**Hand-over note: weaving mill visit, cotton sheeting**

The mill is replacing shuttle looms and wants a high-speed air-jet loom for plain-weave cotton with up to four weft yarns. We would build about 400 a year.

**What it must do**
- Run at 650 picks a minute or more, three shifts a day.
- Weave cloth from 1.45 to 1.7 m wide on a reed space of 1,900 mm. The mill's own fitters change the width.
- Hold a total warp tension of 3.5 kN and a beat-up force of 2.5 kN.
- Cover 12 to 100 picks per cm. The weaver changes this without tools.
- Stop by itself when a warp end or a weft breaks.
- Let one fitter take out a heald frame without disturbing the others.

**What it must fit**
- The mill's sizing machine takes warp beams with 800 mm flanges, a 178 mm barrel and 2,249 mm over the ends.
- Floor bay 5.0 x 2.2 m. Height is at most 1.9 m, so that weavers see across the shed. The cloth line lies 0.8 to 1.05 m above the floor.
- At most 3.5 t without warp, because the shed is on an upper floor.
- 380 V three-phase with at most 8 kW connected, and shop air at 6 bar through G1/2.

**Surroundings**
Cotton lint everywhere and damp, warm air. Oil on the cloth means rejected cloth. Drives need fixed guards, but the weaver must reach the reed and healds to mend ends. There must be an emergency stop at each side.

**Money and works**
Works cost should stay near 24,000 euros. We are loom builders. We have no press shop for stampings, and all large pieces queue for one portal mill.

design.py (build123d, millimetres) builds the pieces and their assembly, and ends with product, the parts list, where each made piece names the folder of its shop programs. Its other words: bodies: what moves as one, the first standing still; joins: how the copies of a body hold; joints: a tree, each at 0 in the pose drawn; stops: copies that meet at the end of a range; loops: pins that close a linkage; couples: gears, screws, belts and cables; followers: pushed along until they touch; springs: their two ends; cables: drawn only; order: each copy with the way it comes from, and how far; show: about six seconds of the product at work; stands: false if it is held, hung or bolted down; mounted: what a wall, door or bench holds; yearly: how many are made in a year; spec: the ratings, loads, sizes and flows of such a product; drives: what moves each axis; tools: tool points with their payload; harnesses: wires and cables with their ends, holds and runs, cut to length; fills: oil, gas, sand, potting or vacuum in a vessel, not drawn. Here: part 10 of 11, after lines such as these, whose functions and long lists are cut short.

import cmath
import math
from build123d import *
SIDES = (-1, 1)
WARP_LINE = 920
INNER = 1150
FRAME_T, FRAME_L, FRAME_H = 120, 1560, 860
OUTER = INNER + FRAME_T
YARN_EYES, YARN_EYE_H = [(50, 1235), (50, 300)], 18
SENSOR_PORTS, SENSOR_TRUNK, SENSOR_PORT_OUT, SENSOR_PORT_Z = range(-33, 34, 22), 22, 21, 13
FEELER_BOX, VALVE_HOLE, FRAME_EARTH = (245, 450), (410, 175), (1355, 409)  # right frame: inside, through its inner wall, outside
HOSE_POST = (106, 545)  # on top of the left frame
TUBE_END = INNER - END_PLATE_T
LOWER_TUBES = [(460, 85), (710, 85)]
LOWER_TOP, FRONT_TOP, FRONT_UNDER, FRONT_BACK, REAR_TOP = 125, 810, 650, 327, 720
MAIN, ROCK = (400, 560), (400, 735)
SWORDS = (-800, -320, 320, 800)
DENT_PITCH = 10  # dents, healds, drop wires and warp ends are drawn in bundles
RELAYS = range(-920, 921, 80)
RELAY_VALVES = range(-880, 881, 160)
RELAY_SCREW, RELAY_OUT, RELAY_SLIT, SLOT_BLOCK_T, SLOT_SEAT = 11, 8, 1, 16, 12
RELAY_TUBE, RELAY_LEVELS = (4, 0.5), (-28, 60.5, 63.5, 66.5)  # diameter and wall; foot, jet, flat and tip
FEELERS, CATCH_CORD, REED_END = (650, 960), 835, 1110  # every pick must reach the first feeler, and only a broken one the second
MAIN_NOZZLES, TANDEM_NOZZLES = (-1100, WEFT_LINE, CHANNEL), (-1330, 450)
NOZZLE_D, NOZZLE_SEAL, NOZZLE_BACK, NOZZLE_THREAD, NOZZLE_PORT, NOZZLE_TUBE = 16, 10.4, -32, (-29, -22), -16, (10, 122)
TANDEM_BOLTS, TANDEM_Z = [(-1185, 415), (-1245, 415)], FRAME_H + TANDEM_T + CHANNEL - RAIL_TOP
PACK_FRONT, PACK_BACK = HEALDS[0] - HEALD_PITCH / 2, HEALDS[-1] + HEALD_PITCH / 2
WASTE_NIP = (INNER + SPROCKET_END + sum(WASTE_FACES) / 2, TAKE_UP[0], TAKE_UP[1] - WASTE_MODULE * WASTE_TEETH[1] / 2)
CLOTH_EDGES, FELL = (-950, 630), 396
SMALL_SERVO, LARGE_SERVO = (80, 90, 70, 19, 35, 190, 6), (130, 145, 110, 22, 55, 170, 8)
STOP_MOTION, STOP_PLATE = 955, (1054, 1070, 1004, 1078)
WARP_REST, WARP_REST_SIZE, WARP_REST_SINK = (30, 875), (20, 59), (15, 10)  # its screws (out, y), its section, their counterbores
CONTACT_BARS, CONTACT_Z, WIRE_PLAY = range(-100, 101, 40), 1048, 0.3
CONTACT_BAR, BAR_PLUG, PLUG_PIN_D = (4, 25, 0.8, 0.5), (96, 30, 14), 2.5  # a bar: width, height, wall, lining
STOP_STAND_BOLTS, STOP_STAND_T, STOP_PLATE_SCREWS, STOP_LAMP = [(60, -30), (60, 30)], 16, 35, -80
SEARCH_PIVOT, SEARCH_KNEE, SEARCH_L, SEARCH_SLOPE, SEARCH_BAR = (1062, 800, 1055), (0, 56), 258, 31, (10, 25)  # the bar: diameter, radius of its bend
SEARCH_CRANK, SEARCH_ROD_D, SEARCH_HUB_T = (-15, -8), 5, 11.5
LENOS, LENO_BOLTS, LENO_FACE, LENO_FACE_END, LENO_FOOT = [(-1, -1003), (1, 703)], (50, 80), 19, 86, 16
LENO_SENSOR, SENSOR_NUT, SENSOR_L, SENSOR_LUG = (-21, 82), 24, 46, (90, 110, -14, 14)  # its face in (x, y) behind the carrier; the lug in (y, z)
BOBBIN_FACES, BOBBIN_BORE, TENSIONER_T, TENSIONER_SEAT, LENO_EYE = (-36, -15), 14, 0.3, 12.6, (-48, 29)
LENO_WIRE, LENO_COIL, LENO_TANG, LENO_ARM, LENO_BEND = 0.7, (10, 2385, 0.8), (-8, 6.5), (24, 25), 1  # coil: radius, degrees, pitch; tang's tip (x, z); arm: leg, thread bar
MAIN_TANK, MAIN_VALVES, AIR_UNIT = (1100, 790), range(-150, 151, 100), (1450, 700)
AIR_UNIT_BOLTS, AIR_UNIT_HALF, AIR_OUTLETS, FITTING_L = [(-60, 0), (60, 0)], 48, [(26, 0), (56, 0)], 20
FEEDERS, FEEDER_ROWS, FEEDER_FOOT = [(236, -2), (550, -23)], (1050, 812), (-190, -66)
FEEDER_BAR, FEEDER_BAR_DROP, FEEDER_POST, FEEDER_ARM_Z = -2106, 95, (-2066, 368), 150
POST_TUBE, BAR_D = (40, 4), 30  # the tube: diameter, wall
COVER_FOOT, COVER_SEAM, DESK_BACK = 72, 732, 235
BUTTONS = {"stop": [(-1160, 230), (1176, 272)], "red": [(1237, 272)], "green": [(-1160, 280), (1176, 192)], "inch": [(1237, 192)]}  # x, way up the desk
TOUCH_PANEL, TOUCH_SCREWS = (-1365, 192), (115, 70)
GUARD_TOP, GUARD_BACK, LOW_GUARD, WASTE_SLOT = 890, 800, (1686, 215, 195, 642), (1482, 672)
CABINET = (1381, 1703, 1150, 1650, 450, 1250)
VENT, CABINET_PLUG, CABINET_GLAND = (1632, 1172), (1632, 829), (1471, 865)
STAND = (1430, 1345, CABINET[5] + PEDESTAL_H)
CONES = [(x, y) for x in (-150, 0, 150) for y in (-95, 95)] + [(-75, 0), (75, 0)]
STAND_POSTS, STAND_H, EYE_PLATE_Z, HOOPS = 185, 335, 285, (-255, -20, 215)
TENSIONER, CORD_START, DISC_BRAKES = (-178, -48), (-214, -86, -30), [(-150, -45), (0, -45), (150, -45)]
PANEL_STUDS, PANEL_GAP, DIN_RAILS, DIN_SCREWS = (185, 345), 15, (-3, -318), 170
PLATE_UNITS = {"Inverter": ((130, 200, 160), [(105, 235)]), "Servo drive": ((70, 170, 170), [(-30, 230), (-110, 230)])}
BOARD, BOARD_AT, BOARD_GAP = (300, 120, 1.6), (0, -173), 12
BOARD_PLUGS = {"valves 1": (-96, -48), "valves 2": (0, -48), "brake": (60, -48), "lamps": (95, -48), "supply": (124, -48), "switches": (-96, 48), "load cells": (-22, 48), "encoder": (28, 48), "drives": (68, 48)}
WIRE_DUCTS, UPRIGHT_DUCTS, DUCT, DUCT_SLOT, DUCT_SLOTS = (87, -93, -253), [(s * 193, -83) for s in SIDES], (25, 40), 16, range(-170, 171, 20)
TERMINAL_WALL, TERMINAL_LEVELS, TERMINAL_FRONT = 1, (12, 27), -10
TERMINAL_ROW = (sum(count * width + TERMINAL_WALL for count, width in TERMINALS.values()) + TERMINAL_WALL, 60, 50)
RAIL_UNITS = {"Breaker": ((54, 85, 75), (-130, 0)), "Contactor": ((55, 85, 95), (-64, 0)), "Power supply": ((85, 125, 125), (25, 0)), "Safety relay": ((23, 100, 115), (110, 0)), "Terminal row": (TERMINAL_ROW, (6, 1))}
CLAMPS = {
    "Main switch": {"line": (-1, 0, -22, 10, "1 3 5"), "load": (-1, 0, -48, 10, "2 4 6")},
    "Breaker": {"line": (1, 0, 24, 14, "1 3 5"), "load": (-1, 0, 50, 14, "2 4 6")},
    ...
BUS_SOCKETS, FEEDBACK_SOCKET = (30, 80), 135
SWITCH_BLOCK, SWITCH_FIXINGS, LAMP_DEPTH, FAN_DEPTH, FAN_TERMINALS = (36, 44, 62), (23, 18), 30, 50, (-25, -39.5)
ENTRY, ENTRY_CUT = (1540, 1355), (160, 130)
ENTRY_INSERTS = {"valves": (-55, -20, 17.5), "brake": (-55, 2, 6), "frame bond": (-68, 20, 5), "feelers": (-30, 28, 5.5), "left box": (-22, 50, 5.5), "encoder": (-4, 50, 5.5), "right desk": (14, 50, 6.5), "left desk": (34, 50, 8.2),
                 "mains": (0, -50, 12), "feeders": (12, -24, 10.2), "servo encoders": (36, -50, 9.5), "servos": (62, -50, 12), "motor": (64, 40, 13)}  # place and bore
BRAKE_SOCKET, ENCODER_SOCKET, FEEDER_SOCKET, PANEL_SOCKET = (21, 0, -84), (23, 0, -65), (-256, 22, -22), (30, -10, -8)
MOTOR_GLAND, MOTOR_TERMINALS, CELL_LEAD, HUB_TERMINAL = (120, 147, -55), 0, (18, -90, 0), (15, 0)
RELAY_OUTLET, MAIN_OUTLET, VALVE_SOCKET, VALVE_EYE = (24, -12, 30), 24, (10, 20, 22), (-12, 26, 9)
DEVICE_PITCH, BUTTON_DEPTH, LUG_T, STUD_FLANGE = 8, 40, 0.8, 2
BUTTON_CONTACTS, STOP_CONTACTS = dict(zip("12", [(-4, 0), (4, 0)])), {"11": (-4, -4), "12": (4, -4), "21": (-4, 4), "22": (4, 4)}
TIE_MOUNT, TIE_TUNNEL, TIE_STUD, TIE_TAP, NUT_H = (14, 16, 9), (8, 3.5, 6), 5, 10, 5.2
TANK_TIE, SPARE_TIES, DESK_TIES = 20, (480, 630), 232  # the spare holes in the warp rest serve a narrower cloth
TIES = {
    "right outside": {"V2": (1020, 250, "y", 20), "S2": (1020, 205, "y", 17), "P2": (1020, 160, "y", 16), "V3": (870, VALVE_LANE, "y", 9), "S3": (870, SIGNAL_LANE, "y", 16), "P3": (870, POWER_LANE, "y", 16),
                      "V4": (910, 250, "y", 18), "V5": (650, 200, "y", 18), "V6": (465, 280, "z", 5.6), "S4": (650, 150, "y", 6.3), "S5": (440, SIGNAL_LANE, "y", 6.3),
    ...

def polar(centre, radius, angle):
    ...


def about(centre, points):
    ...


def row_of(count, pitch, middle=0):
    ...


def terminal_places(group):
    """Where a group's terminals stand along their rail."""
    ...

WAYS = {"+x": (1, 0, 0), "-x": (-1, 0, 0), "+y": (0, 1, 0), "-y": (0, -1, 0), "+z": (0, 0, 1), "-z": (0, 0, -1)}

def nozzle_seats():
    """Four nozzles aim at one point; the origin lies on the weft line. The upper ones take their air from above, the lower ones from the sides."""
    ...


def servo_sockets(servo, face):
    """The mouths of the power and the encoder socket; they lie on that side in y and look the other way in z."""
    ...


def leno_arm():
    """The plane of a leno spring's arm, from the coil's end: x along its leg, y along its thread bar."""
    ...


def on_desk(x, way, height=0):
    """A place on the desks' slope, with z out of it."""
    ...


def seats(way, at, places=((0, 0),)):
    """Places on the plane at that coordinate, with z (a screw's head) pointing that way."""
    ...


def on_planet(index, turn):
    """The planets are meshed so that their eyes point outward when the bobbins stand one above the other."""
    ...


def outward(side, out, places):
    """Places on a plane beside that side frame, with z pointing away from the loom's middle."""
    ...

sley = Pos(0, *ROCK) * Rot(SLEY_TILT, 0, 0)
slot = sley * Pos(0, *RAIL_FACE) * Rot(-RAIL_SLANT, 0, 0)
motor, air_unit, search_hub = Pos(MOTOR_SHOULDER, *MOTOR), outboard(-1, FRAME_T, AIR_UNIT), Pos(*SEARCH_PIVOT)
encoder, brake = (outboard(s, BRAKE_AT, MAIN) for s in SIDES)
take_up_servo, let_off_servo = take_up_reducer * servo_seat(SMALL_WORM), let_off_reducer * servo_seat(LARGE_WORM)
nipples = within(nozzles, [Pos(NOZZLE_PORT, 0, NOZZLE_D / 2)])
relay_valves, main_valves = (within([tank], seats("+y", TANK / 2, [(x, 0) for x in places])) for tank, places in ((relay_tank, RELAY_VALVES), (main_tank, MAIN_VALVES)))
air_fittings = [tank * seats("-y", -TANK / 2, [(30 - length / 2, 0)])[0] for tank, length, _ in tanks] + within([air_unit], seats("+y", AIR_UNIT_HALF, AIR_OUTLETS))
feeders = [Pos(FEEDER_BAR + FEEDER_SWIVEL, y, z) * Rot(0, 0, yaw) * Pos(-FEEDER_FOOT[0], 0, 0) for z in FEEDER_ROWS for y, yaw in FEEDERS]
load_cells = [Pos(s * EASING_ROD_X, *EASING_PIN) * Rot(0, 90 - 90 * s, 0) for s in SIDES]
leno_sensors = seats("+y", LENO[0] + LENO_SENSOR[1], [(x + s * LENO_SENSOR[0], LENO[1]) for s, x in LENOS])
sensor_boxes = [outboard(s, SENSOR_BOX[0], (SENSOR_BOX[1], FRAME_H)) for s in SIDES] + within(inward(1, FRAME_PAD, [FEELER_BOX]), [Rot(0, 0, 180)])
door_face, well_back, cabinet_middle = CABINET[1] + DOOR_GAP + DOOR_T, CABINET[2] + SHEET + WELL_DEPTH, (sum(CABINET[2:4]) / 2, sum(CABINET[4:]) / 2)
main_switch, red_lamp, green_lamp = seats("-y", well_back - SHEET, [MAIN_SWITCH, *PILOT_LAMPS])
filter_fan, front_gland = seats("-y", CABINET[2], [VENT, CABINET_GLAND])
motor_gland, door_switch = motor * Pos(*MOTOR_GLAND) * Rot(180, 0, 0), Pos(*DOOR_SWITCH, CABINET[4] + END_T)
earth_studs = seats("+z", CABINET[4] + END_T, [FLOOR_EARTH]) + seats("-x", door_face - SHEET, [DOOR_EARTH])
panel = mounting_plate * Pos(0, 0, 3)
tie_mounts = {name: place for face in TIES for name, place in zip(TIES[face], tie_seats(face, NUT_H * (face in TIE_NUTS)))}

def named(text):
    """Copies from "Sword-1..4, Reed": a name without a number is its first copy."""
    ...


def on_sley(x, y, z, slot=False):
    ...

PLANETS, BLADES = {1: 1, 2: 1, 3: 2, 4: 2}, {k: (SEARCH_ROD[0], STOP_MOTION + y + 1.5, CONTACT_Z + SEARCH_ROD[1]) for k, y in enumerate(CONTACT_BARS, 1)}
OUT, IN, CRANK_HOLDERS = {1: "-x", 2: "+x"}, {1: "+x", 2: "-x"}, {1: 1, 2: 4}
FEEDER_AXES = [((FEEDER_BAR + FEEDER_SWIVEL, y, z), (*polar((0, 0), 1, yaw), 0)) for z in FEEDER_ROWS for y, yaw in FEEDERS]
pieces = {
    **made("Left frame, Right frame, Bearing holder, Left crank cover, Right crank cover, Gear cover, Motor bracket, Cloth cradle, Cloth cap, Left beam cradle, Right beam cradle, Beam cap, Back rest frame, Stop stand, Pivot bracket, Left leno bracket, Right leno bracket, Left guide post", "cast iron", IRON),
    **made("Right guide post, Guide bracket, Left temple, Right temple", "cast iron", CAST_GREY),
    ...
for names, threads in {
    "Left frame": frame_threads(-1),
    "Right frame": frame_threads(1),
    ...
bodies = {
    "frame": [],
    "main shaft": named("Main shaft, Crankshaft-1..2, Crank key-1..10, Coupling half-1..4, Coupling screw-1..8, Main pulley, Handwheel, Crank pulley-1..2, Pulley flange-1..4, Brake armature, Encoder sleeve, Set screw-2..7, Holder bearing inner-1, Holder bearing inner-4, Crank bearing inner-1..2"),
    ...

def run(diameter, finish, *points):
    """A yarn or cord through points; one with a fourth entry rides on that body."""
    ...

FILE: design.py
def weft(colour):
    """From the drum through the tandem nozzle to the tip of the main nozzle."""
    foot, axis = (Vector(value) for value in FEEDER_AXES[(2, 0, 3, 1)[colour]])
    bore_axis = [(nozzle_seats()[colour] * Pos(x, 0, 0)).position for x in (-52, -43, NOZZLE_TUBE[1] + 2, NOZZLE_TUBE[1] + 8)]
    off_the_drum = [foot + axis * (x - FEEDER_FOOT[0]) + Vector(0, 0, -drop) for x, drop in ((-20, 53), (10, 52), (130, 0))]
    in_tandem = [spot + Vector(*TANDEM_NOZZLES, TANDEM_Z) for spot in bore_axis]
    return run(0.5, "white fabric", *map(tuple, off_the_drum + in_tandem), *[(*on_sley(*(spot + Vector(MAIN_NOZZLES))), "sley") for spot in bore_axis])


def leno_yarn(n):
    """From a bobbin round its spring's arm, through its tensioner's eyes and past the heald frames to the cloth's edge."""
    index, (tip, reach) = PLANETS[n] - 1, LENO_EYE
    lane = CLOTH_EDGES[index] + LENOS[index][0] * DENT_PITCH / 2
    eyes = [(on_planet(index, 180 * n) * Pos(x, 0, r)).position for x, r in ((-24, 12.3), (-31, reach - 5), (-39, reach - 5), (tip, reach - 3), (tip, reach + 2), (tip - 6, reach + 2))]
    eyes.insert(1, (on_planet(index, 180 * n) * leno_arm().location * Pos(LENO_ARM[0] + LENO_WIRE, LENO_ARM[1] / 2, LENO_WIRE)).position)
    return run(0.5, "white fabric", *[(*eye, f"leno planet {n}") for eye in eyes], *[(lane, y, WARP_LINE + (eyes[-1].Z - WARP_LINE) * (y - FELL) / (eyes[-1].Y - FELL) + 1) for y in (PACK_BACK, PACK_FRONT, FELL)])


def catch_thread(x, y):
    """From a cone through its eye, over the plate's corner and down to the tensioner, where the threads join."""
    points = [(x + 36, y, 140), (x + 36, y, 160), (x + 32, y, 180), (x, 0.8 * y, EYE_PLATE_Z - 6), (x, 0.8 * y, EYE_PLATE_Z + 5), (x - 20, 0.8 * y - 2, EYE_PLATE_Z + 8), (x - 22, -82, EYE_PLATE_Z + 8),
              (x - 30, -90, EYE_PLATE_Z + 8), (-210, -92, EYE_PLATE_Z + 8), (-216, -98, EYE_PLATE_Z + 7), (-216, -102, EYE_PLATE_Z), (-214, -112, 0), (-214, -110, -12), CORD_START]
    return run(0.5, "white fabric", *[tuple(Vector(STAND) + Vector(point)) for point in points])


CORD_EYES = [(INNER + out, y, FRAME_H + YARN_EYE_H) for out, y in YARN_EYES]
cables = [
    *[weft(colour) for colour in range(4)],
    *[leno_yarn(n) for n in PLANETS],
    *[catch_thread(*at) for at in CONES],
    run(2, "#8a7f72 fabric", tuple(Vector(STAND) + Vector(CORD_START)), (1208, 1238, 920), CORD_EYES[0], (1150, 1200, 880), (950, WARP_REST[1], 921), (860, 720, 925), *[(CATCH_CORD, y, WARP_LINE + 1) for y in (620, PACK_BACK, FELL)]),  # catch cord
    run(6, "#a3b1dc fabric", (CATCH_CORD, FELL - 16, WARP_LINE + 1), (860, 310, 921), (1100, 300, 885), CORD_EYES[1], (1300, 295, 872), (1470, 268, 720), (WASTE_SLOT[0], DESK_BACK + 3, WASTE_SLOT[1]), (1460, 185, 648), WASTE_NIP),  # waste selvedge
    run(6, "#a3b1dc fabric", WASTE_NIP, (1450, 120, 646), (1445, 100, 610), (1430, 100, 420), (1430, 100, 250)),  # from the wheels into the bin
]


# ---------------------------------------------------------------- wiring and hoses
# Mains, 380 V three-phase, 16 A with earth: floor entry, terminals, main switch, breaker, contactor; the power supply is tapped ahead of the contactor.
# From the contactor: inverter to the main motor (7 A), two servo drives to the servos (3 A each); its fourth pole switches 48 V 10 A to the four feeders.
# 24 V 20 A goes through fuse terminals: F1 T8 A controller with valves, brake and lamps; F2 and F3 T1 A safety relay and contactor coil; F4 and F5 T1 A touch panel and fan.
# Sensors and buttons hang on FUSED, behind the controller's own 2 A fuse. Comb bridges join the fuses' inputs, and all terminals of GND, of FUSED and of START.
# Earth terminals grip the rail and so earth the mounting plate; the last terminal of a screened cable's group is one, and takes its screen.
# The screens of the motor and servo cables are earthed at both ends.
# Both emergency stops and the door switch lie in both loops of the safety relay, which drops the contactor; the controller then sets the brake.
# The warp stop's blades have 24 V through 1 kilohm and the search rod; a fallen drop wire passes it to its bar's channel and so to that bar's input.
# One RS-485 line runs from the controller through both servo drives, the inverter and the touch panel to the feeders, the last of which ends it.
# Air, 6 bar at G1/2: filter, a regulator each for the main tank (4 bar) and the relay tank (5 bar), valves, nozzles.

def spot(place, *at):
    return [round(value, 2) for value in (place * Pos(*at)).position]


def aim(place, way):
    return [round(value, 4) for value in (place * Pos(*WAYS[way])).position - place.position]


def end(on, by, place, at, out, **more):
    """A plug or terminal on a piece; its place and its ways are given in the piece's frame."""
    return {"on": named(on)[0], "by": by, "at": spot(place, *at), "out": aim(place, out), **{word: aim(place, value) if word in ("row", "exit") else value for word, value in more.items()}}


def ferrules(on, place, pins, out):
    middle = [sum(values) / len(pins) for values in zip(*pins.values())]
    return end(on, "ferrule", place, middle, out, pins={mark: spot(place, *at) for mark, at in pins.items()})


def clamps(unit, row, copy=1):
    """A row of wire clamps on a unit in the cabinet."""
    face, middle, depth, pitch, marks = CLAMPS[unit][row]
    if unit in PLATE_UNITS:
        size, place = PLATE_UNITS[unit][0], panel * Pos(*PLATE_UNITS[unit][1][copy - 1])
    elif unit in RAIL_UNITS:
        size, place = RAIL_UNITS[unit][0], panel * Pos(RAIL_UNITS[unit][1][0], DIN_RAILS[0])
    else:
        size, place = SWITCH_BLOCK, main_switch
    pins = {mark: (u, face * size[1] / 2, depth) for mark, u in zip(marks.split(), row_of(len(marks.split()), pitch, middle))}
    return ferrules(f"{unit}-{copy}", place, pins, "+y" if face > 0 else "-y")


def terminals(groups, level=None, numbers=None):
    """Terminals, numbered from 1: the cabinet's side on that level, or the loom's side."""
    v, depth = (TERMINAL_FRONT, TERMINAL_ROW[2]) if level is None else (TERMINAL_ROW[1] / 2, TERMINAL_LEVELS[level])
    places = [u for group in groups.split(", ") for u in terminal_places(group)]
    pins = {str(k): (u, v, depth) for k, u in enumerate(places, 1) if not numbers or k in numbers}
    return ferrules("Terminal row", panel * Pos(RAIL_UNITS["Terminal row"][1][0], DIN_RAILS[1]), pins, "+z" if level is None else "+y")


def drive_socket(unit, copy, by, face, depth, **more):
    (_, height, _), places = PLATE_UNITS[unit]
    return end(f"{unit}-{copy}", by, panel * Pos(*places[copy - 1]), (0, face * height / 2, depth), "+y" if face > 0 else "-y", row="+x", **more)


def board_plug(name, angled=True):
    """An angled plug's wires leave toward the nearer duct."""
    return {"board": "Controller board-1", "ref": BOARD_REFS[name], **({"exit": [0, 0, math.copysign(1, BOARD_PLUGS[name][1])]} if angled else {}), "keyed": "coding pins"}


def box_socket(box, port=None, by="M12 4", **more):
    """One of a sensor box's four sockets, or its multicore's."""
    at, out = ((SENSOR_PORT_OUT, SENSOR_TRUNK), "+x") if port is None else ((-SENSOR_PORT_OUT, SENSOR_PORTS[port]), "-x")
    return end(f"Sensor box-{box}", by, sensor_boxes[box - 1], (*at, SENSOR_PORT_Z), out, keyed=MARKED, **more)


def servo_plug(name, socket, by):
    place, servo, face = {"Take up": (take_up_servo, SMALL_SERVO, -1), "Let off": (let_off_servo, LARGE_SERVO, 1)}[name]
    return end(f"{name} servo", by, place, servo_sockets(servo, face)[socket], "-z" if face > 0 else "+z")


def feeder_plug(k, side, leaves):
    x, y, z = FEEDER_SOCKET
    return end(f"Feeder body-{k}", "M17 4", feeders[k - 1], (x, side * y, z), "-x", exit=leaves, keyed="both sockets are wired alike")


def gland(k, place):
    return {"by": f"Cable gland-{k}", "at": spot(place, 0, 0, 6), "along": aim(place, "+z")}


def breakout(at, along):
    return {"at": list(at), "along": list(WAYS[along])}


def laid(*via, **how):
    return {"via": [list(item) if isinstance(item, tuple) else item for item in via], **how}


def dressed(*via):
    return laid(*via, dressed=True)


def braided(*via):
    return laid(*via, cover="braid")


def tied(*via):
    return laid(*via, cover="ties")


def in_duct(duct, *via):
    return laid(*via) | {"in": f"Wire duct-{duct}"}


def duct_loom(ends, depth, upright, leads):
    """The breakouts and runs of a loom that lies at that depth in the three level ducts and in one upright duct.
    Each end's wires enter by the nearest slot; leads go on from the ducts' corners. Places in the ducts are (u, v) on the plate."""
    paths = list(leads)
    for name, item in ends.items():
        u, v = about(BOARD_AT, [BOARD_PLUGS[name]])[0] if "board" in item else (item["at"][1] - cabinet_middle[0], item["at"][2] - cabinet_middle[1])
        gap, level = min(DUCT_SLOTS, key=lambda at: abs(at - u)), min(WIRE_DUCTS, key=lambda at: abs(at - v))
        mouth = spot(panel, gap + math.copysign(SLOT_PLAY, u - gap), level + math.copysign(DUCT[0] / 2 + 2, v - level), depth)
        paths.append([(gap, level), *[mouth] * (abs(u - gap) > SLOT_PLAY), name])
    corners = [(UPRIGHT_DUCTS[upright][0], level) for level in WIRE_DUCTS]
    places = sorted({path[0] for path in paths} | set(corners))
    for line in (corners, *[[place for place in places if place[1] == level] for level in WIRE_DUCTS]):
        paths += [list(stretch) for stretch in zip(line, line[1:])]
    forks = {}
    for place in places:
        meeting = [path for path in paths if place in (path[0], path[-1])]
        if len(meeting) == 2:
            first, second = (path if path[-1] == place else path[::-1] for path in meeting)
            paths = [path for path in paths if path not in meeting] + [first + second[-2::-1]]
        else:
            forks[place] = f"fork {len(forks) + 1}"
    runs = []
    for path in paths:
        via = [forks.get(stop) or spot(panel, *stop, depth) if stop in places else stop for stop in path]
        stretches = sorted((math.dist(a, b), a, b) for a, b in zip(path, path[1:]) if a in places and b in places)
        if stretches and stretches[-1][0] > DUCT_RUN:
            _, (u, v), (_, level) = stretches[-1]
            runs.append(in_duct(WIRE_DUCTS.index(v) + 1 if v == level else len(WIRE_DUCTS) + 1 + (u > 0), *via))
        else:
            runs.append(dressed(*via))
    return {name: breakout(spot(panel, *place, depth), "+y" if place[0] in DUCT_SLOTS else "+z") for place, name in forks.items()}, runs


def through_tube(start, length, finish, lane):
    """From a mount on the right frame through the lower rear tube to one on the left frame; five bundles share the grommets, and lie side by side on the tube's floor."""
    y, z = polar(LOWER_TUBES[1], LANE_R, 144 + 72 * lane)
    floor = [(x, row_of(5, LANE_PITCH, LOWER_TUBES[1][0])[lane], LOWER_TUBES[1][1] - 20) for x in row_of(5, -425)]
    left, right = ([(s * (OUTER + TUBE_BOW), (2 * y + HOLDS[hold]["at"][1]) / 3, (z + HOLDS[hold]["at"][2]) / 2), (s * OUTER, y, z), (s * TUBE_END, y, z)] for s, hold in zip(SIDES, (finish, start)))
    return [start, length, *right, *floor, *left[::-1], finish]


def wire_set(nets, first, second, size, amps=0.02):
    """Single wires side by side; an end is given with its pins, as in "breaker.1 3 5"."""
    (start, start_pins), (finish, finish_pins) = first.split("."), second.split(".")
    return [[net, f"{start}.{a}", f"{finish}.{b}", size, amps] for net, a, b in zip(nets.split(), start_pins.split(), finish_pins.split(), strict=True)]


def cable(kind, first, second, nets, colours, amps=0.02, **more):
    """Its cores go to the pins from 1 on, unless an end names its pins. Supply cores carry amps, the others a signal."""
    nets = nets.split()
    (start, start_pins), (finish, finish_pins) = ((name, pins.split() or [str(k + 1) for k in range(len(nets))]) for name, _, pins in (first.partition("."), second.partition(".")))
    loads = [0 if net == "PE" else amps.get(net, 0.02) if isinstance(amps, dict) else amps for net in nets]
    return {"kind": kind, "from": start, "to": finish, "cores": [list(core) for core in zip(nets, start_pins, finish_pins, colours.split(", "), loads)], **more}


def hose(start, finish, diameter=6):
    return {"kind": {6: "PU hose 6x4", 12: "PU hose 12x9"}[diameter], "d": diameter, "from": start, "to": finish}


def supplied(amps):
    return {"FUSED": amps, "GND": amps}


def harness(name, after, ends, runs, holds=None, **contents):
    runs = [item if isinstance(item, dict) else laid(*item) for item in runs]
    passed = {stop: HOLDS[stop] for item in runs for stop in item["via"] if isinstance(stop, str) and stop in HOLDS}
    return {"name": name, "after": named(after)[0], "ends": ends, "holds": passed | (holds or {}), "runs": runs, **contents}


def desk_plug(side, half):
    """The plug pair at which a desk parts from the loom."""
    desk = "left desk" if side < 0 else "right desk"
    way, mate = (1, f"Signals.{desk}") if half == "desk" else (-1, f"{desk.capitalize()}.plug")
    return {"by": "M12 12" if side < 0 else "M12 8", "at": [side * DESK_PLUG[0], *DESK_PLUG[1:]], "out": [0, 0, way], "mates": mate, "after": "@" + desk}


def button(copy, kind, index):
    x, way = BUTTONS[kind][index]
    return ferrules(copy, on_desk(x, way, 1 if x > 0 else 0), {mark: (*at, -BUTTON_DEPTH) for mark, at in (STOP_CONTACTS if kind == "stop" else BUTTON_CONTACTS).items()}, "-z")


def under_desk(x, way, depth):
    return spot(on_desk(x, way), 0, 0, -depth)


def ring(on, size, place, face, out, **more):
    return end(on, f"ring M{size}", place, (0, 0, face), out, row="+z", **more)


LANE_R, LANE_PITCH, TUBE_BOW, DESK_PLUG = 13, 19, 55, (1305, 45, 600)
POWER_DEPTH, CONTROL_DEPTH = 14, 28  # the two looms lie one in front of the other in the ducts
SLOT_PLAY, DUCT_RUN, FRONT_CORNERS = 4, 110, [(UPRIGHT_DUCTS[0][0], level) for level in WIRE_DUCTS]
BOARD_REFS = {"supply": "J1", "valves 1": "J3", "valves 2": "J4", "brake": "J5", "lamps": "J6", "switches": "J7", "load cells": "J8", "encoder": "J9", "drives": "J10"}
MARKED, ON_THE_BENCH, ON_THE_LOOM = "numbered sleeves, and leads cut to reach one socket", "Cable entry", "Bolt M8x16-7"
PHASES, SENSOR, THREE_WIRE = "brown, black, grey, green-yellow", "brown, white, blue, black", "brown, blue, black"
EIGHT, TWELVE = "white, brown, green, yellow, grey, pink, blue, red", "brown, blue, white, green, pink, yellow, black, grey, red, violet, grey-pink, red-blue"
DATA_CABLE, BUS_CABLE = "2x2x0.25 screened twisted pair cable", "2x2x0.14 screened twisted pair cable"
BARS = " ".join(f"BAR{k}" for k in BLADES)
RIGHT_BOX = f"FUSED GND {BARS} LENO2 CELL2 WARP_LAMP BLADES"
LEFT_DESK, RIGHT_DESK = "PANEL_24V GND A0 B0 A0_ON B0_ON FUSED START LOOP1_B LOOP1_C LOOP2_B LOOP2_C", "FUSED START STOP INCH LOOP1_A LOOP1_B LOOP2_A LOOP2_B"
RELAY_NUMBERS, MAIN_NUMBERS = range(1, len(RELAY_VALVES) + 1), range(1, len(MAIN_VALVES) + 1)
VALVE_WIRE_D = 2.33

HOLDS = {name: {"tie": f"Tie mount-{list(tie_mounts).index(name) + 1}", "at": spot(tie_mounts[name], 0, 0, TIE_MOUNT[2] + bundle / 2 + 0.3), "along": aim(tie_mounts[name], "+x")}
         for face in TIES.values() for name, (*_, bundle) in face.items()}
HOLDS |= {f"{name} entry": {"by": "Cable entry-1", "at": [ENTRY[0] + x, ENTRY[1] + y, CABINET[4] - 3.5], "along": [0, 0, 1]} for name, (x, y, _) in ENTRY_INSERTS.items()}
for kind, valves, hand in (("Relay", relay_valves, 1), ("Main", main_valves, -1)):  # an eye carries the wires of the valves beyond it
    HOLDS |= {f"{kind.lower()} eye {k}": {"tie": f"{kind} valve-{k}", "at": spot(place, hand * VALVE_EYE[0], VALVE_EYE[1] + 0.6 * VALVE_WIRE_D * math.sqrt(2 * beyond) + 1, VALVE_EYE[2]), "along": aim(place, "+x")}
              for k, (place, beyond) in enumerate(zip(valves, range(len(valves))[::hand]), 1)}

# The cabinet is wired on the bench.
power_ends = {"mains": terminals("mains", 0), "earths": terminals("earths", 0), "feeders": terminals("feeders", 0), "breaker line": clamps("Breaker", "line"),
              **{f"contactor {row}": clamps("Contactor", row) for row in ("load", "second load", "48 V in", "48 V out")}, "supply earth": clamps("Power supply", "earth"), "48 V": clamps("Power supply", "48 V"),
              "inverter": clamps("Inverter", "line"), "let-off drive": clamps("Servo drive", "line"), "let-off link": clamps("Servo drive", "link"), "take-up drive": clamps("Servo drive", "line", 2)}
power_holds, power_runs = duct_loom(power_ends, POWER_DEPTH, 0, [[FRONT_CORNERS[0], "P14"]])
control_ends = {**{name: board_plug(name) for name in ("supply", "lamps", "switches", "load cells")}, "24 V": clamps("Power supply", "24 V"), "coil": clamps("Contactor", "coil"),
                **{f"relay {row}": clamps("Safety relay", row) for row in CLAMPS["Safety relay"]}, "fuse feed": terminals("fuses", 1, [2]), "0 V feed": terminals("0 V", 1, [1]), "fan return": terminals("0 V", 1, [3]),
                "fuses": terminals("fuses", 0), "0 V": terminals("0 V", 0), **{group: terminals(group, 1) for group in ("resistor", "feelers", "left box", "right desk", "door switch")}, "panel feed": terminals("left desk", 1, [1]), "left desk": terminals("left desk", 1, range(9, 13))}
control_holds, control_runs = duct_loom(control_ends, CONTROL_DEPTH, 1, [[FRONT_CORNERS[1], (1431, 1207, 960), (1455, 1170, 1010), "S24"], [FRONT_CORNERS[1], (1435, 1207, 820), (1471, 1207, 865), "cores"]])

harnesses = [
    harness("Cabinet power", ON_THE_BENCH,
            power_ends | {"switch line": clamps("Main switch", "line"), "switch load": clamps("Main switch", "load"), "breaker load": clamps("Breaker", "load"),
                          "contactor line": clamps("Contactor", "line"), "contactor tap": clamps("Contactor", "tap"), "supply line": clamps("Power supply", "line")},
            [*power_runs, dressed("P14", "switch line"), dressed("P14", "switch load"),
             dressed("breaker load", spot(panel, -130, -90, 50), spot(panel, -70, -90, 50), "contactor line"), dressed("contactor tap", spot(panel, -70, -103, 68), spot(panel, 7, -103, 68), "supply line")],
            power_holds,
            wires=[*wire_set("L1 L2 L3", "mains.1 2 3", "switch line.1 3 5", "4 mm2 black 600 V", 16),
                   *wire_set("1L1 1L2 1L3", "switch load.2 4 6", "breaker line.1 3 5", "4 mm2 black 600 V", 16),
                   *wire_set("2L1 2L2 2L3", "breaker load.2 4 6", "contactor line.1 3 5", "4 mm2 black 600 V", 16),
                   *wire_set("2L1 2L2 2L3", "contactor tap.1 3 5", "supply line.L1 L2 L3", "2.5 mm2 black 600 V", 2),
                   *wire_set("3L1 3L2 3L3", "contactor load.2 4 6", "inverter.L1 L2 L3", "2.5 mm2 black 600 V", 7),
                   *wire_set("3L1 3L2 3L3", "contactor second load.2 4 6", "let-off drive.L1 L2 L3", "2.5 mm2 black 600 V", 6),
                   *wire_set("3L1 3L2 3L3", "let-off link.L1 L2 L3", "take-up drive.L1 L2 L3", "2.5 mm2 black 600 V", 3),
                   *[["PE", start, f"{unit}.PE", "2.5 mm2 green-yellow", 0] for start, unit in (("mains.4", "inverter"), ("earths.1", "let-off drive"), ("earths.2", "take-up drive"), ("earths.3", "supply earth"))],
                   ["SUPPLY_48V", "48 V.plus", "contactor 48 V in.7", "2.5 mm2 red", 10], ["+48V", "contactor 48 V out.8", "feeders.1", "2.5 mm2 red", 10], ["RETURN", "48 V.minus", "feeders.2", "2.5 mm2 white", 10]]),
    harness("Cabinet control", ON_THE_BENCH,
            control_ends | {"red lamp": end("Red lamp", "ferrule", red_lamp, (0, 0, -LAMP_DEPTH), "-z", row="+x", pitch=DEVICE_PITCH), "green lamp": end("Green lamp", "ferrule", green_lamp, (0, 0, -LAMP_DEPTH), "-z", row="+x", pitch=DEVICE_PITCH),
                            "fan": end("Filter fan", "ferrule", filter_fan, (*FAN_TERMINALS, -FAN_DEPTH), "-z", row="+x", pitch=DEVICE_PITCH),
                            "cores": {"by": "strip", "at": [CABINET_GLAND[0], 1185, CABINET_GLAND[1]], "along": [0, 1, 0]}, "right box": box_socket(2, by="M12 12", after="@cabinet", fitted_in_place=True)},
            [*control_runs, dressed("S24", (1528, 1170, 1010), (1528, 1230, 1070), (1528, 1230, 1102), "green lamp"), dressed("S24", (1535, 1170, 1010), (1535, 1240, 1070), (1528, 1240, 1130), "red lamp"),
             dressed("S24", (1607, 1170, 1010), (1607, 1228, 1090), (1607, 1228, 1132), "fan"),
             ["cores", 41, "gland"], laid("gland", 420, (1420, 1072, 868), "right box", cover="conduit 10")],
            control_holds | {"gland": gland(1, front_gland)},
            wires=[["SUPPLY_24V", "24 V.plus", "fuse feed.2", "6 mm2 blue", 20], ["GND", "24 V.minus", "0 V feed.1", "6 mm2 blue-white", 20],
                   ["+24V", "fuses.1", "supply.1", "1.5 mm2 blue", 6], ["GND", "0 V.1", "supply.2", "1.5 mm2 blue-white", 6],
                   ["RELAY_24V", "fuses.2", "relay supply.A1", "0.5 mm2 blue", 0.1], ["GND", "0 V.2", "relay supply.A2", "0.5 mm2 blue-white", 0.1],
                   ["COIL_24V", "fuses.3", "relay outputs.13", "0.5 mm2 blue", 0.3], ["COIL", "relay outputs.14", "coil.A1", "0.5 mm2 blue", 0.3], ["GND", "0 V.3", "coil.A2", "0.5 mm2 blue-white", 0.3],
                   ["PANEL_24V", "fuses.4", "panel feed.1", "0.5 mm2 blue", 0.5],
                   ["FAN_24V", "fuses.5", "fan.1", "0.5 mm2 blue", 0.2], ["GND", "fan return.3", "fan.2", "0.5 mm2 blue-white", 0.2],
                   *wire_set("+24V RED", "lamps.1 2", "red lamp.1 2", "0.75 mm2 blue", 0.1), *wire_set("+24V GREEN", "lamps.3 4", "green lamp.1 2", "0.75 mm2 blue", 0.1),
                   *wire_set("LOOP1_A LOOP2_A", "relay loops.S11 S21", "right desk.5 7", "0.5 mm2 blue"), *wire_set("LOOP1_B LOOP2_B", "right desk.6 8", "left desk.9 11", "0.5 mm2 blue"),
                   *wire_set("LOOP1_C LOOP2_C", "left desk.10 12", "door switch.1 3", "0.5 mm2 blue"), *wire_set("LOOP1_D LOOP2_D", "door switch.2 4", "relay loops.S12 S22", "0.5 mm2 blue"),
                   *wire_set("RESET_A RESET_B", "relay reset.S33 S34", "coil.21 22", "0.5 mm2 blue"), *wire_set("FUSED SAFE", "switches.16 15", "relay outputs.23 24", "0.5 mm2 blue"),
                   *wire_set("START STOP INCH", "switches.12 13 14", "right desk.2 3 4", "0.5 mm2 blue"), *wire_set("FEELER1 GND FEELER2", "switches.8 1 9", "feelers.4 3 2", "0.5 mm2 blue"),
                   ["LENO1", "switches.10", "left box.4", "0.5 mm2 blue", 0.02], ["CELL1", "load cells.2", "left box.2", "0.5 mm2 blue", 0.02],
                   ["FUSED", "load cells.1", "left box.1", "0.5 mm2 blue", 0.3], ["GND", "load cells.3", "left box.3", "0.5 mm2 blue-white", 0.1],
                   ["FUSED", "load cells.6", "cores.1", "0.25 mm2 brown", 0.2], ["GND", "load cells.5", "cores.2", "0.25 mm2 blue", 0.2],
                   *[[net, pin, f"cores.{k}", f"0.25 mm2 {colour}", 0.1 if net == "WARP_LAMP" else 0.02] for k, (net, colour, pin) in enumerate(zip(
                       RIGHT_BOX.split()[2:], TWELVE.split(", ")[2:], [*[f"switches.{bar + 1}" for bar in BLADES], "switches.11", "load cells.4", "lamps.6", "resistor.1"]), 3)]],
            cables=[cable("12x0.25 screened cable", "cores", "right box", RIGHT_BOX, TWELVE, supplied(0.2) | {"WARP_LAMP": 0.1})]),
    harness("Cabinet data", ON_THE_BENCH,
            {"drives": board_plug("drives"), "encoder": board_plug("encoder"), "encoder terminals": terminals("encoder", 0, range(1, 5)),
             "panel bus": terminals("left desk", 0, (2, 3, 4)), "bus on": terminals("left desk", 0, (5, 6)), "feeder bus": terminals("feeder bus", 0, (1, 2)),
             **{f"{name} {way}": drive_socket(unit, copy, "RJ45", 1, depth, keyed="both sockets are wired alike") for name, unit, copy, ways in (
                 ("take-up", "Servo drive", 2, ("in", "out")), ("let-off", "Servo drive", 1, ("out", "in")), ("inverter", "Inverter", 1, ("in", "out"))) for way, depth in zip(ways, BUS_SOCKETS)}},
            [in_duct(5, "drives", spot(panel, 68, -87, 29), spot(panel, 199, -93, 37), spot(panel, 199, 80, 37), spot(panel, 193, 130, 13), "S18"),
             ["S18", 152, "S19", 410, spot(panel, 150, 385, 10), spot(panel, -50, 380, 12), "take-up in"], ["take-up out", 115, "let-off in"], ["let-off out", 180, "inverter in"], ["inverter out", 180, "S19"],
             in_duct(5, "S18", spot(panel, 201, 60, 9), spot(panel, 201, -256, 9), spot(panel, 105, -254, 12), "panel bus"),
             in_duct(3, "bus on", spot(panel, 115, -246, 12), spot(panel, -94, -246, 12), "feeder bus"),
             in_duct(5, "encoder", spot(panel, 28, -87, 29), spot(panel, 90, -87, 14), spot(panel, 196, -91, 14), spot(panel, 196, -255, 17), spot(panel, 100, -252, 18), spot(panel, 49, -251, 12), "encoder terminals")],
            cables=[cable(BUS_CABLE, first, second, "A0 B0 GND", EIGHT) for first, second in (  # Modbus pins on the RJ45s
                        ("drives.3 4 2", "take-up in.5 4 8"), ("take-up out.5 4 8", "let-off in.5 4 8"), ("let-off out.5 4 8", "inverter in.5 4 8"), ("inverter out.5 4 8", "panel bus.3 4 2"))]
            + [cable(BUS_CABLE, "bus on.5 6", "feeder bus", "A0_ON B0_ON", EIGHT), cable(BUS_CABLE, "encoder", "encoder terminals", "FUSED GND A1 B1", "brown, white, green, yellow", supplied(0.1))]),
    harness("Door switch", ON_THE_BENCH, {"switch": end("Door switch", "lead", door_switch, (0, 26, 24), "+y"), "terminals": terminals("door switch")},
            [["switch", 105, "S20", 160, "S21", 140, "terminals"]], cables=[cable("4x0.25 cable", "switch", "terminals", "LOOP1_C LOOP1_D LOOP2_C LOOP2_D", SENSOR)]),

    # Each bond has its own terminal and its own stud, whose seat is masked from paint.
    harness("Earth bonds", ON_THE_LOOM,
            {"terminals": terminals("bonds"), "frame terminal": terminals("frame bond"), "cabinet": ring("Earth stud-1", 6, earth_studs[0], STUD_FLANGE, "-x"),
             "door": ring("Earth stud-2", 6, earth_studs[1], STUD_FLANGE, "-x", after="@door"), "frame": ring("Right frame", 8, outward(1, FRAME_T, [FRAME_EARTH])[0], 0, "+x")},
            [dressed("terminals", (1490, 1560, 525), (1520, 1570, 467), "E1"), dressed("E1", "cabinet"), dressed("E1", (1595, 1570, 467), (1640, 1631, 475), "E2"), ["E2", 265, (1660, 1540, 600), "door"],
             dressed("frame terminal", "frame bond entry"), ["frame bond entry", 295, (1380, 1365, 345), "frame"]],
            wires=[["PE", "terminals.1", "cabinet.1", "4 mm2 green-yellow", 0], ["PE", "terminals.2", "door.1", "4 mm2 green-yellow flex", 0], ["PE", "frame terminal.1", "frame.1", "4 mm2 green-yellow", 0]]),
    harness("Mains", ON_THE_LOOM, {"terminals": terminals("mains"), "supply": {"by": "open", "at": [1320, 1790, 8], "out": [0, -1, 0]}},  # it goes on in the weaving shed's floor duct
            [["terminals", 145, "mains entry", 280, (1520, 1370, 330), "P12", 335, "P13", 365, "supply"]], cables=[cable("4x4 cable", "terminals", "supply", "L1 L2 L3 PE", PHASES, 16)]),
    harness("Main motor", ON_THE_LOOM, {"inverter": clamps("Inverter", "motor"), "motor": end("Motor", "screw", motor, (*MOTOR_GLAND[:2], MOTOR_TERMINALS), "-z", row="+x", pitch=4.5)},
            [["inverter", 275, "P17", 410, "motor entry", 230, "P11", 335, "gland", 59, "motor"]], {"gland": gland(2, motor_gland)},  # the last bow lets the motor slide to tension its belts
            cables=[cable("4x2.5 screened cable", "inverter.U V W PE", "motor", "U V W PE", PHASES, 7, d=12.5)]),
    harness("Servos and feeders", ON_THE_LOOM,
            {"let-off drive": clamps("Servo drive", "motor"), "take-up drive": clamps("Servo drive", "motor", 2), "terminals": terminals("feeders, feeder bus", numbers=range(1, 5)),
             "let-off": servo_plug("Let off", 0, "M17 4"), "take-up": servo_plug("Take up", 0, "M17 4"), "feeder 3 in": feeder_plug(3, -1, "-z"), "feeder 3 out": feeder_plug(3, 1, "+y"),
             "feeder 4 in": feeder_plug(4, -1, "-y"), "feeder 4 out": feeder_plug(4, 1, "+y"), "feeder 2 in": feeder_plug(2, 1, "+y"), "feeder 2 out": feeder_plug(2, -1, "-y"), "feeder 1 in": feeder_plug(1, 1, "+y")},
            [["let-off drive", 345, "P15"], ["take-up drive", 290, "P15", 106, "P16", 255, "servos entry", 140, "P1"], tied("P1", 450, "P2", 215, "P3"), ["terminals", 145, "feeders entry", 145, "P1"],
             through_tube("P3", 2890, "P4", 2), ["P4", 260, "P5", 215, "let-off"], through_tube("P3", 2880, "P6", 1), ["P6", 302, "P7", 320, "take-up"],
             ["P6", 285, "P8", 252, "P9", 252, "P10", 200, "post 1", 222, "post 2", 425, "feeder 3 in"], ["feeder 3 out", 300, "feeder 4 in"], ["feeder 4 out", 340, "feeder 2 in"], ["feeder 2 out", 300, "feeder 1 in"]],
            {f"post {k}": {"tie": "Feeder post-1", "at": [FEEDER_POST[0], FEEDER_POST[1] + POST_TUBE[0] / 2 + 5.2, z], "along": [0, 0, 1]} for k, z in enumerate((280, 500), 1)},
            cables=[*[cable("4x0.75 screened cable", f"{name} drive.U V W PE", name, f"U{k} V{k} W{k} PE", PHASES, 3) for k, name in enumerate(("let-off", "take-up"), 1)],
                    *[cable("2x2.5 + 2x0.34 screened twisted pair cable", first, second, "+48V RETURN A0_ON B0_ON", "red, black, white 0.34 mm2, brown 0.34 mm2", {"+48V": amps, "RETURN": amps}, d=9.8) for first, second, amps in (
                        ("terminals", "feeder 3 in", 10), ("feeder 3 out", "feeder 4 in", 9), ("feeder 4 out", "feeder 2 in", 6), ("feeder 2 out", "feeder 1 in", 3))]]),

    harness("Signals", ON_THE_LOOM,
            {**{f"{group} terminals": terminals(group) for group in ("left box", "encoder", "right desk", "left desk")},
             **{f"{name} drive": drive_socket("Servo drive", k, "D-sub 9", -1, FEEDBACK_SOCKET, keyed=MARKED) for k, name in enumerate(("let-off", "take-up"), 1)},
             "let-off": servo_plug("Let off", 1, "M12 8"), "take-up": servo_plug("Take up", 1, "M12 8"), "encoder": end("Encoder", "M12 8", encoder, ENCODER_SOCKET, "-z"),
             "left box": box_socket(1), "left desk": desk_plug(-1, "loom"), "right desk": desk_plug(1, "loom")},
            [["let-off drive", 325, "S22"], ["take-up drive", 265, "S22", 106, "S23", 255, "servo encoders entry", 170, "S1"], tied("S1", 370, "S2", 220, "S3"),
             ["left box terminals", 115, "left box entry", 225, "S1"], ["encoder terminals", 140, "encoder entry", 225, "S1"],
             ["right desk terminals", 170, "right desk entry", 240, "S1"], ["left desk terminals", 215, "left desk entry", 250, "S1"],
             ["S2", 395, (1305, 935, 195), "S4", 235, "S5", 192, "S6", 260, "S7", 232, "S8", 140, "right desk"],
             through_tube("S3", 2940, "S9", 3), ["S9", 215, "S10", 240, "let-off"], ["S10", 192, "S11", 205, "S12", 340, (-1365, 1085, 800), "left box"],
             through_tube("S3", 2885, "S13", 0), ["S13", 260, "S14", 205, "encoder"], ["S13", 302, "S15", 305, "take-up"], ["S15", 260, "S16", 232, "S17", 140, "left desk"]],
            cables=[*[cable(DATA_CABLE, f"{name} drive", name, f"ENC{k}_0V ENC{k}_5V ENC{k}_A ENC{k}_B", EIGHT, 0.1) for k, name in enumerate(("let-off", "take-up"), 1)],
                    cable(DATA_CABLE, "encoder terminals.2 1 3 4", "encoder", "GND FUSED A1 B1", EIGHT, supplied(0.1)),
                    cable("4x0.25 screened cable", "left box terminals", "left box", "FUSED CELL1 GND LENO1", SENSOR, supplied(0.1)),
                    cable("8x0.25 cable", "right desk terminals", "right desk", RIGHT_DESK, EIGHT),
                    cable("6x2x0.25 screened twisted pair cable", "left desk terminals", "left desk", LEFT_DESK, TWELVE, {"PANEL_24V": 0.5, "GND": 0.5})]),
    harness("Valves and brake", ON_THE_LOOM,
            {**{name: board_plug(name, angled=False) for name in ("valves 1", "valves 2", "brake")}, "magnet": end("Brake magnet", "M12 4", brake, BRAKE_SOCKET, "-z"), "terminals": terminals("feelers"), "feeler box": box_socket(3),
             **{f"relay {k}": end(f"Relay valve-{k}", "Superseal 2", place, VALVE_SOCKET, "+x", row="+z", keyed=MARKED) for k, place in enumerate(relay_valves, 1)},
             **{f"main {k}": end(f"Main valve-{k}", "Superseal 2", place, (-VALVE_SOCKET[0], *VALVE_SOCKET[1:]), "-x", row="+z", keyed=MARKED) for k, place in enumerate(main_valves, 1)}},
            [braided("valves 1", 220, "valves entry"), braided("valves 2", 235, "valves entry", 165, "V1", 310, "V2", 112, "V4", 275, "V5", 490, (1262, 505, 178), (1195, *VALVE_HOLE), (1140, *VALVE_HOLE), (1110, 370, 200), "V7", 192, "V8", 195, "V9", 155, "relay eye 12"),
             *[braided(f"relay eye {k + 1}", RELAY_VALVES.step + 1, f"relay eye {k}") for k in RELAY_NUMBERS[1:-1]], ["V9", 120, "relay 12"], *[[f"relay eye {k + 1}", 124, f"relay {k}"] for k in RELAY_NUMBERS[:-1]],
             braided("V2", 225, "V3"), braided(*through_tube("V3", 2895, "V10", 4)), braided("V10", 165, "V11", 192, "V12", 192, "V13", 265, (-1305, 820, 780), "V14", 115, "main eye 1"),
             *[braided(f"main eye {k}", MAIN_VALVES.step + 1, f"main eye {k + 1}") for k in MAIN_NUMBERS[:-2]], ["V14", 80, "main 1"], *[[f"main eye {k}", 64, f"main {k + 1}"] for k in MAIN_NUMBERS[:-1]],
             ["brake", 250, "brake entry", 180, "V1"], ["V5", 230, "V6", 185, "magnet"], ["terminals", 110, "feelers entry", 220, "V1"], ["V7", 170, "feeler box"]],
            wires=[wire for n, valve in enumerate([*[f"relay {k}" for k in RELAY_NUMBERS], *[f"main {k}" for k in MAIN_NUMBERS]])
                   for wire in (["+24V", f"valves {n // 8 + 1}.{2 * (n % 8) + 1}", f"{valve}.1", "0.75 mm2 red", 0.5], [f"VALVE{n + 1}", f"valves {n // 8 + 1}.{2 * (n % 8) + 2}", f"{valve}.2", "0.75 mm2 blue", 0.5])],
            cables=[cable("2x0.75 cable", "brake", "magnet.1 3", "+24V BRAKE", THREE_WIRE, 2), cable("4x0.25 screened cable", "terminals", "feeler box", "FUSED FEELER2 GND FEELER1", SENSOR, supplied(0.1))]),

    # The feelers' leads are tied along the sley and cross to the front tube in one bow beside the rocking shaft.
    harness("Feelers", "Slot screw-28",
            {**{f"feeler {k}": end(f"Weft feeler-{k}", "lead", slot, (x, -RELAY_OUT, -14), "-z") for k, x in enumerate(FEELERS, 1)}, "port 1": box_socket(3, 0), "port 2": box_socket(3, 1)},
            [["feeler 1", 175, spot(sley, 675, -10, 72), "L12", 102, "L13", 130, spot(sley, 915, 36, 90), "L14", 90, "L15", 195, "L16", 195, "port 1"], ["feeler 2", 125, "L15"], ["L16", 205, "port 2"]],
            cables=[cable("3x0.25 screened robot cable", f"feeler {k}", f"port {k}.1 3 4", f"FUSED GND FEELER{k}", THREE_WIRE, supplied(0.05)) for k in OUT]),
    harness("Leno sensors and load cells", "Cover screw-30",
            {**{f"leno {k}": end(f"Leno sensor-{k}", "lead", place, (0, 0, SENSOR_L), "+z") for k, place in enumerate(leno_sensors, 1)}, "leno port 1": box_socket(1, 3), "leno port 2": box_socket(2, 0),
             **{f"cell {k}": end(f"Load cell-{k}", "lead", place, CELL_LEAD, "-y") for k, place in enumerate(load_cells, 1)}, "cell port 1": box_socket(1, 0), "cell port 2": box_socket(2, 3)},
            [["leno 1", 140, (-1005, 850, 875), "L7", 145, "L1", 170, "L2", 125, "leno port 1"], ["cell 1", 210, (-1138, 1205, 735), "L3", 125, "cell port 1"],
             ["leno 2", 140, (705, 850, 875), "L8", 152, "L9", 152, "L10", 145, "L4", 480, (1141, 1025, 590), "L5", 125, "leno port 2"],  # the deep loop pays out for the narrowest cloth
             ["cell 2", 210, (1138, 1205, 735), "L6", 125, "cell port 2"]],
            cables=[*[cable("3x0.25 cable", f"leno {k}", f"leno port {k}.1 3 4", f"FUSED GND LENO{k}", THREE_WIRE) for k in OUT],
                    *[cable("3x0.25 screened robot cable", f"cell {k}", f"cell port {k}.1 3 4", f"FUSED GND CELL{k}", THREE_WIRE, supplied(0.05)) for k in OUT]]),
    harness("Warp stop", "Cover screw-30",
            {"bar port": box_socket(2, 2, "M12 8"), "lamp port": box_socket(2, 1), "lamp": end("Stop lamp", "lead", Pos(SEARCH_PIVOT[0], STOP_MOTION + STOP_LAMP, STOP_PLATE[2]), (17, 0, -10), "+x"),
             "rear plug": end("Bar plug-2", "mould", Pos(STOP_PLATE[1], STOP_MOTION, CONTACT_Z), (BAR_PLUG[2] / 2, 65, -BAR_PLUG[1] / 2), "-z"),
             **{name: end(f"Bar plug-{k}", "mould", Pos(STOP_PLATE[1], STOP_MOTION, CONTACT_Z), (BAR_PLUG[2], y, 0), "+x") for name, k, y in (("rear link", 2, 25), ("front link", 1, -25), ("feed", 1, -95))},
             "hub": ring("Search hub", 3, search_hub * seats("-y", -SEARCH_HUB_T, [HUB_TERMINAL])[0], 0, "+x")},
            [["rear plug", 85, "L11", 215, "bar port"], ["lamp", 240, (1100, 950, 965), "L11", 210, "lamp port"], ["rear link", 82, "front link"], ["feed", 95, "hub"]],
            wires=[["BLADES", "feed.1", "hub.1", "0.5 mm2 black flex", 0.02]],
            cables=[cable("8x0.25 cable", "bar port", "rear plug", f"{BARS} BLADES", EIGHT), cable("4x0.25 cable", "rear link", "front link", "BAR1 BAR2 BAR3 BLADES", EIGHT),
                    cable("2x0.25 cable", "lamp port.1 4", "lamp", "FUSED WARP_LAMP", "brown, black", 0.1)]),

    # The desks are wired on the bench, and plugged before the aprons go on.
    harness("Left desk", "Panel nut-1",
            {"plug": desk_plug(-1, "desk"), "cores": {"by": "strip", "at": under_desk(-1280, DESK_TIES, 20.5), "along": [1, 0, 0]}, "stop": button("Emergency stop-1", "stop", 0), "start": button("Start button-1", "green", 0),
             "panel": end("Touch panel", "pluggable 3.81 6", on_desk(*TOUCH_PANEL), PANEL_SOCKET, "-z", row="+x")},
            [["plug", 320, "S25", 30, "cores"], dressed("cores", "S26"), dressed("cores", under_desk(-1262, 232, 20), under_desk(-1275, 195, 45), under_desk(-1335, 182, 50), "panel"),
             dressed("S26", under_desk(-1188, 232, 19), under_desk(-1182, 230, 62), under_desk(-1160, 230, 62), "stop"), dressed("S26", under_desk(-1188, 232, 19), under_desk(-1182, 275, 62), under_desk(-1160, 280, 62), "start")],
            wires=[[net, f"cores.{k}", pin, f"0.25 mm2 {colour}", 0.5 if k < 3 else 0.02] for k, (net, colour, pin) in enumerate(zip(
                LEFT_DESK.split(), TWELVE.split(", "), [*[f"panel.{pin}" for pin in range(1, 7)], "start.1", "start.2", *[f"stop.{mark}" for mark in STOP_CONTACTS]]), 1)],
            cables=[cable("6x2x0.25 screened twisted pair cable", "plug", "cores", LEFT_DESK, TWELVE, {"PANEL_24V": 0.5, "GND": 0.5})]),
    harness("Right desk", "Panel nut-2",
            {"plug": desk_plug(1, "desk"), "cores": {"by": "strip", "at": under_desk(1280, DESK_TIES, 19.7), "along": [-1, 0, 0]}, "stop": button("Emergency stop-2", "stop", 1), "start": button("Start button-2", "green", 1),
             "halt": button("Stop button", "red", 0), "inch": button("Inching switch", "inch", 0)},
            [["plug", 95, "S29", 240, "S27", 30, "cores"], dressed("cores", "S28"),
             dressed("cores", under_desk(1262, 232, 20), under_desk(1255, 255, 60), under_desk(1237, 272, 60), "halt"), dressed("cores", under_desk(1262, 232, 20), under_desk(1250, 212, 57), under_desk(1237, 192, 57), "inch"),
             dressed("S28", under_desk(1180, 232, 19), under_desk(1176, 250, 62), under_desk(1176, 272, 62), "stop"), dressed("S28", under_desk(1180, 232, 19), under_desk(1176, 214, 57), under_desk(1176, 192, 57), "start")],
            {"S29": HOLDS["S29"] | {"after": "@right desk"}},
            wires=[[net, f"cores.{k}", pin, f"0.25 mm2 {colour}", 0.02] for k, (net, colour, pin) in enumerate(zip(
                RIGHT_DESK.split(), EIGHT.split(", "), ["halt.1", "start.2", "halt.2", "inch.2", *[f"stop.{mark}" for mark in STOP_CONTACTS]]), 1)]
            + [["FUSED", "halt.1", "inch.1", "0.25 mm2 white", 0.02], ["FUSED", "inch.1", "start.1", "0.25 mm2 white", 0.02]],  # looped in twin ferrules
            cables=[cable("8x0.25 cable", "plug", "cores", RIGHT_DESK, EIGHT)]),

    harness("Air supply", ON_THE_LOOM,
            {name: end(f"Air fitting-{k}", "fitting", air_fittings[k - 1], (0, 0, FITTING_L), "+z") for k, name in enumerate(("relay tank", "main tank", "main regulator", "relay regulator"), 1)},
            [["main regulator", 365, "A1", 165, "main tank"],
             ["relay regulator", 320, "A2", 405, (-1283, 1295, 180), "A3", 162, "A4", 410, (-1310, 930, 140), "A5", 140, "A6", 350, (-1210, 565, 350), "A7", 255, "A8", 300, (-1030, 165, 605), "relay tank"]],
            cables=[hose("main regulator", "main tank", 12), hose("relay regulator", "relay tank", 12)]),
    # Each main valve feeds its colour's tandem and main nozzle; from the post the main nozzles' hoses arch over to the sley.
    harness("Nozzle hoses", ON_THE_LOOM,
            {**{f"valve {k} {name}": end(f"Main valve-{k}", "fitting", place, (s * RELAY_OUTLET[0], 0, MAIN_OUTLET), "+z") for k, place in enumerate(main_valves, 1) for s, name in zip(SIDES, ("main", "tandem"))},
             **{f"{'main' if n < 4 else 'tandem'} {n % 4 + 1}": end(f"Hose nipple-{n + 1}", "fitting", place, (0, 0, 10), "+z") for n, place in enumerate(nipples)}},
            [["valve 4 tandem", 325, (-1280, 1170, 925), "A9"], ["valve 4 main", 270, (-1275, 1150, 915), "A9"], ["valve 3 tandem", 220, (-1290, 1120, 908), "A9"], ["valve 3 main", 165, (-1290, 1100, 895), "A9"],
             ["valve 2 tandem", 290, (-1285, 980, 905), "A10"], ["valve 2 main", 235, (-1280, 960, 895), "A10"], ["valve 1 tandem", 180, "A10"], ["valve 1 main", 130, "A10"], ["A9", 187, "A10", 132, "A11", 195, (-1278, 600, 880), "post"],
             ["post", 390, (-1190, 410, 1030), "main 1"], ["post", 325, (-1190, 480, 1040), "main 2"], ["post", 305, (-1190, 515, 1010), "main 3"], ["post", 290, (-1190, 495, 1025), "main 4"],
             ["post", 295, (-1335, 420, 1000), "tandem 1"], ["post", 230, (-1320, 480, 1020), "tandem 2"], ["post", 190, (-1330, 550, 975), "tandem 3"], ["post", 180, (-1315, 500, 1000), "tandem 4"]],
            {"post": {"tie": "Short post-3", "at": [-INNER - HOSE_POST[0] - 20.5, HOSE_POST[1], FRAME_H + 76], "along": [0, 0, 1]}},
            cables=[hose(f"valve {k} {name}", f"{name} {k}") for k in MAIN_NUMBERS for name in ("main", "tandem")]),
    # Each relay valve feeds two nozzles; the hoses rise between front tube and rocking shaft, and bow away from the swords and the middle bearing.
    # Braid guards them where they lean on the tube at beat-up.
    harness("Relay hoses", "Slot screw-28",
            {**{f"outlet {n + 1}": end(f"Relay valve-{n // 2 + 1}", "fitting", relay_valves[n // 2], (SIDES[n % 2] * RELAY_OUTLET[0], *RELAY_OUTLET[1:]), "-y") for n in range(len(RELAYS))},
             **{f"nozzle {n}": end(f"Relay nozzle-{n}", "fitting", slot, (x, -RELAY_OUT, RELAY_LEVELS[0]), "-z") for n, x in enumerate(RELAYS, 1)}},
            [braided(f"outlet {n + 1}", 222, (x - 8 * SIDES[n % 2] + math.copysign(35, min((RELAY_VALVES[n // 2] - sword for sword in (*SWORDS, 0)), key=abs)), FRONT_BACK + 16, ROCK[1] - 5), f"nozzle {n + 1}") for n, x in enumerate(RELAYS)],
            cables=[hose(f"outlet {n + 1}", f"nozzle {n + 1}") for n in range(len(RELAYS))]),
]

product = {
    "name": "Air-jet loom, 190 cm",
    "yearly": 400,
    "pieces": pieces,
    "bodies": bodies,
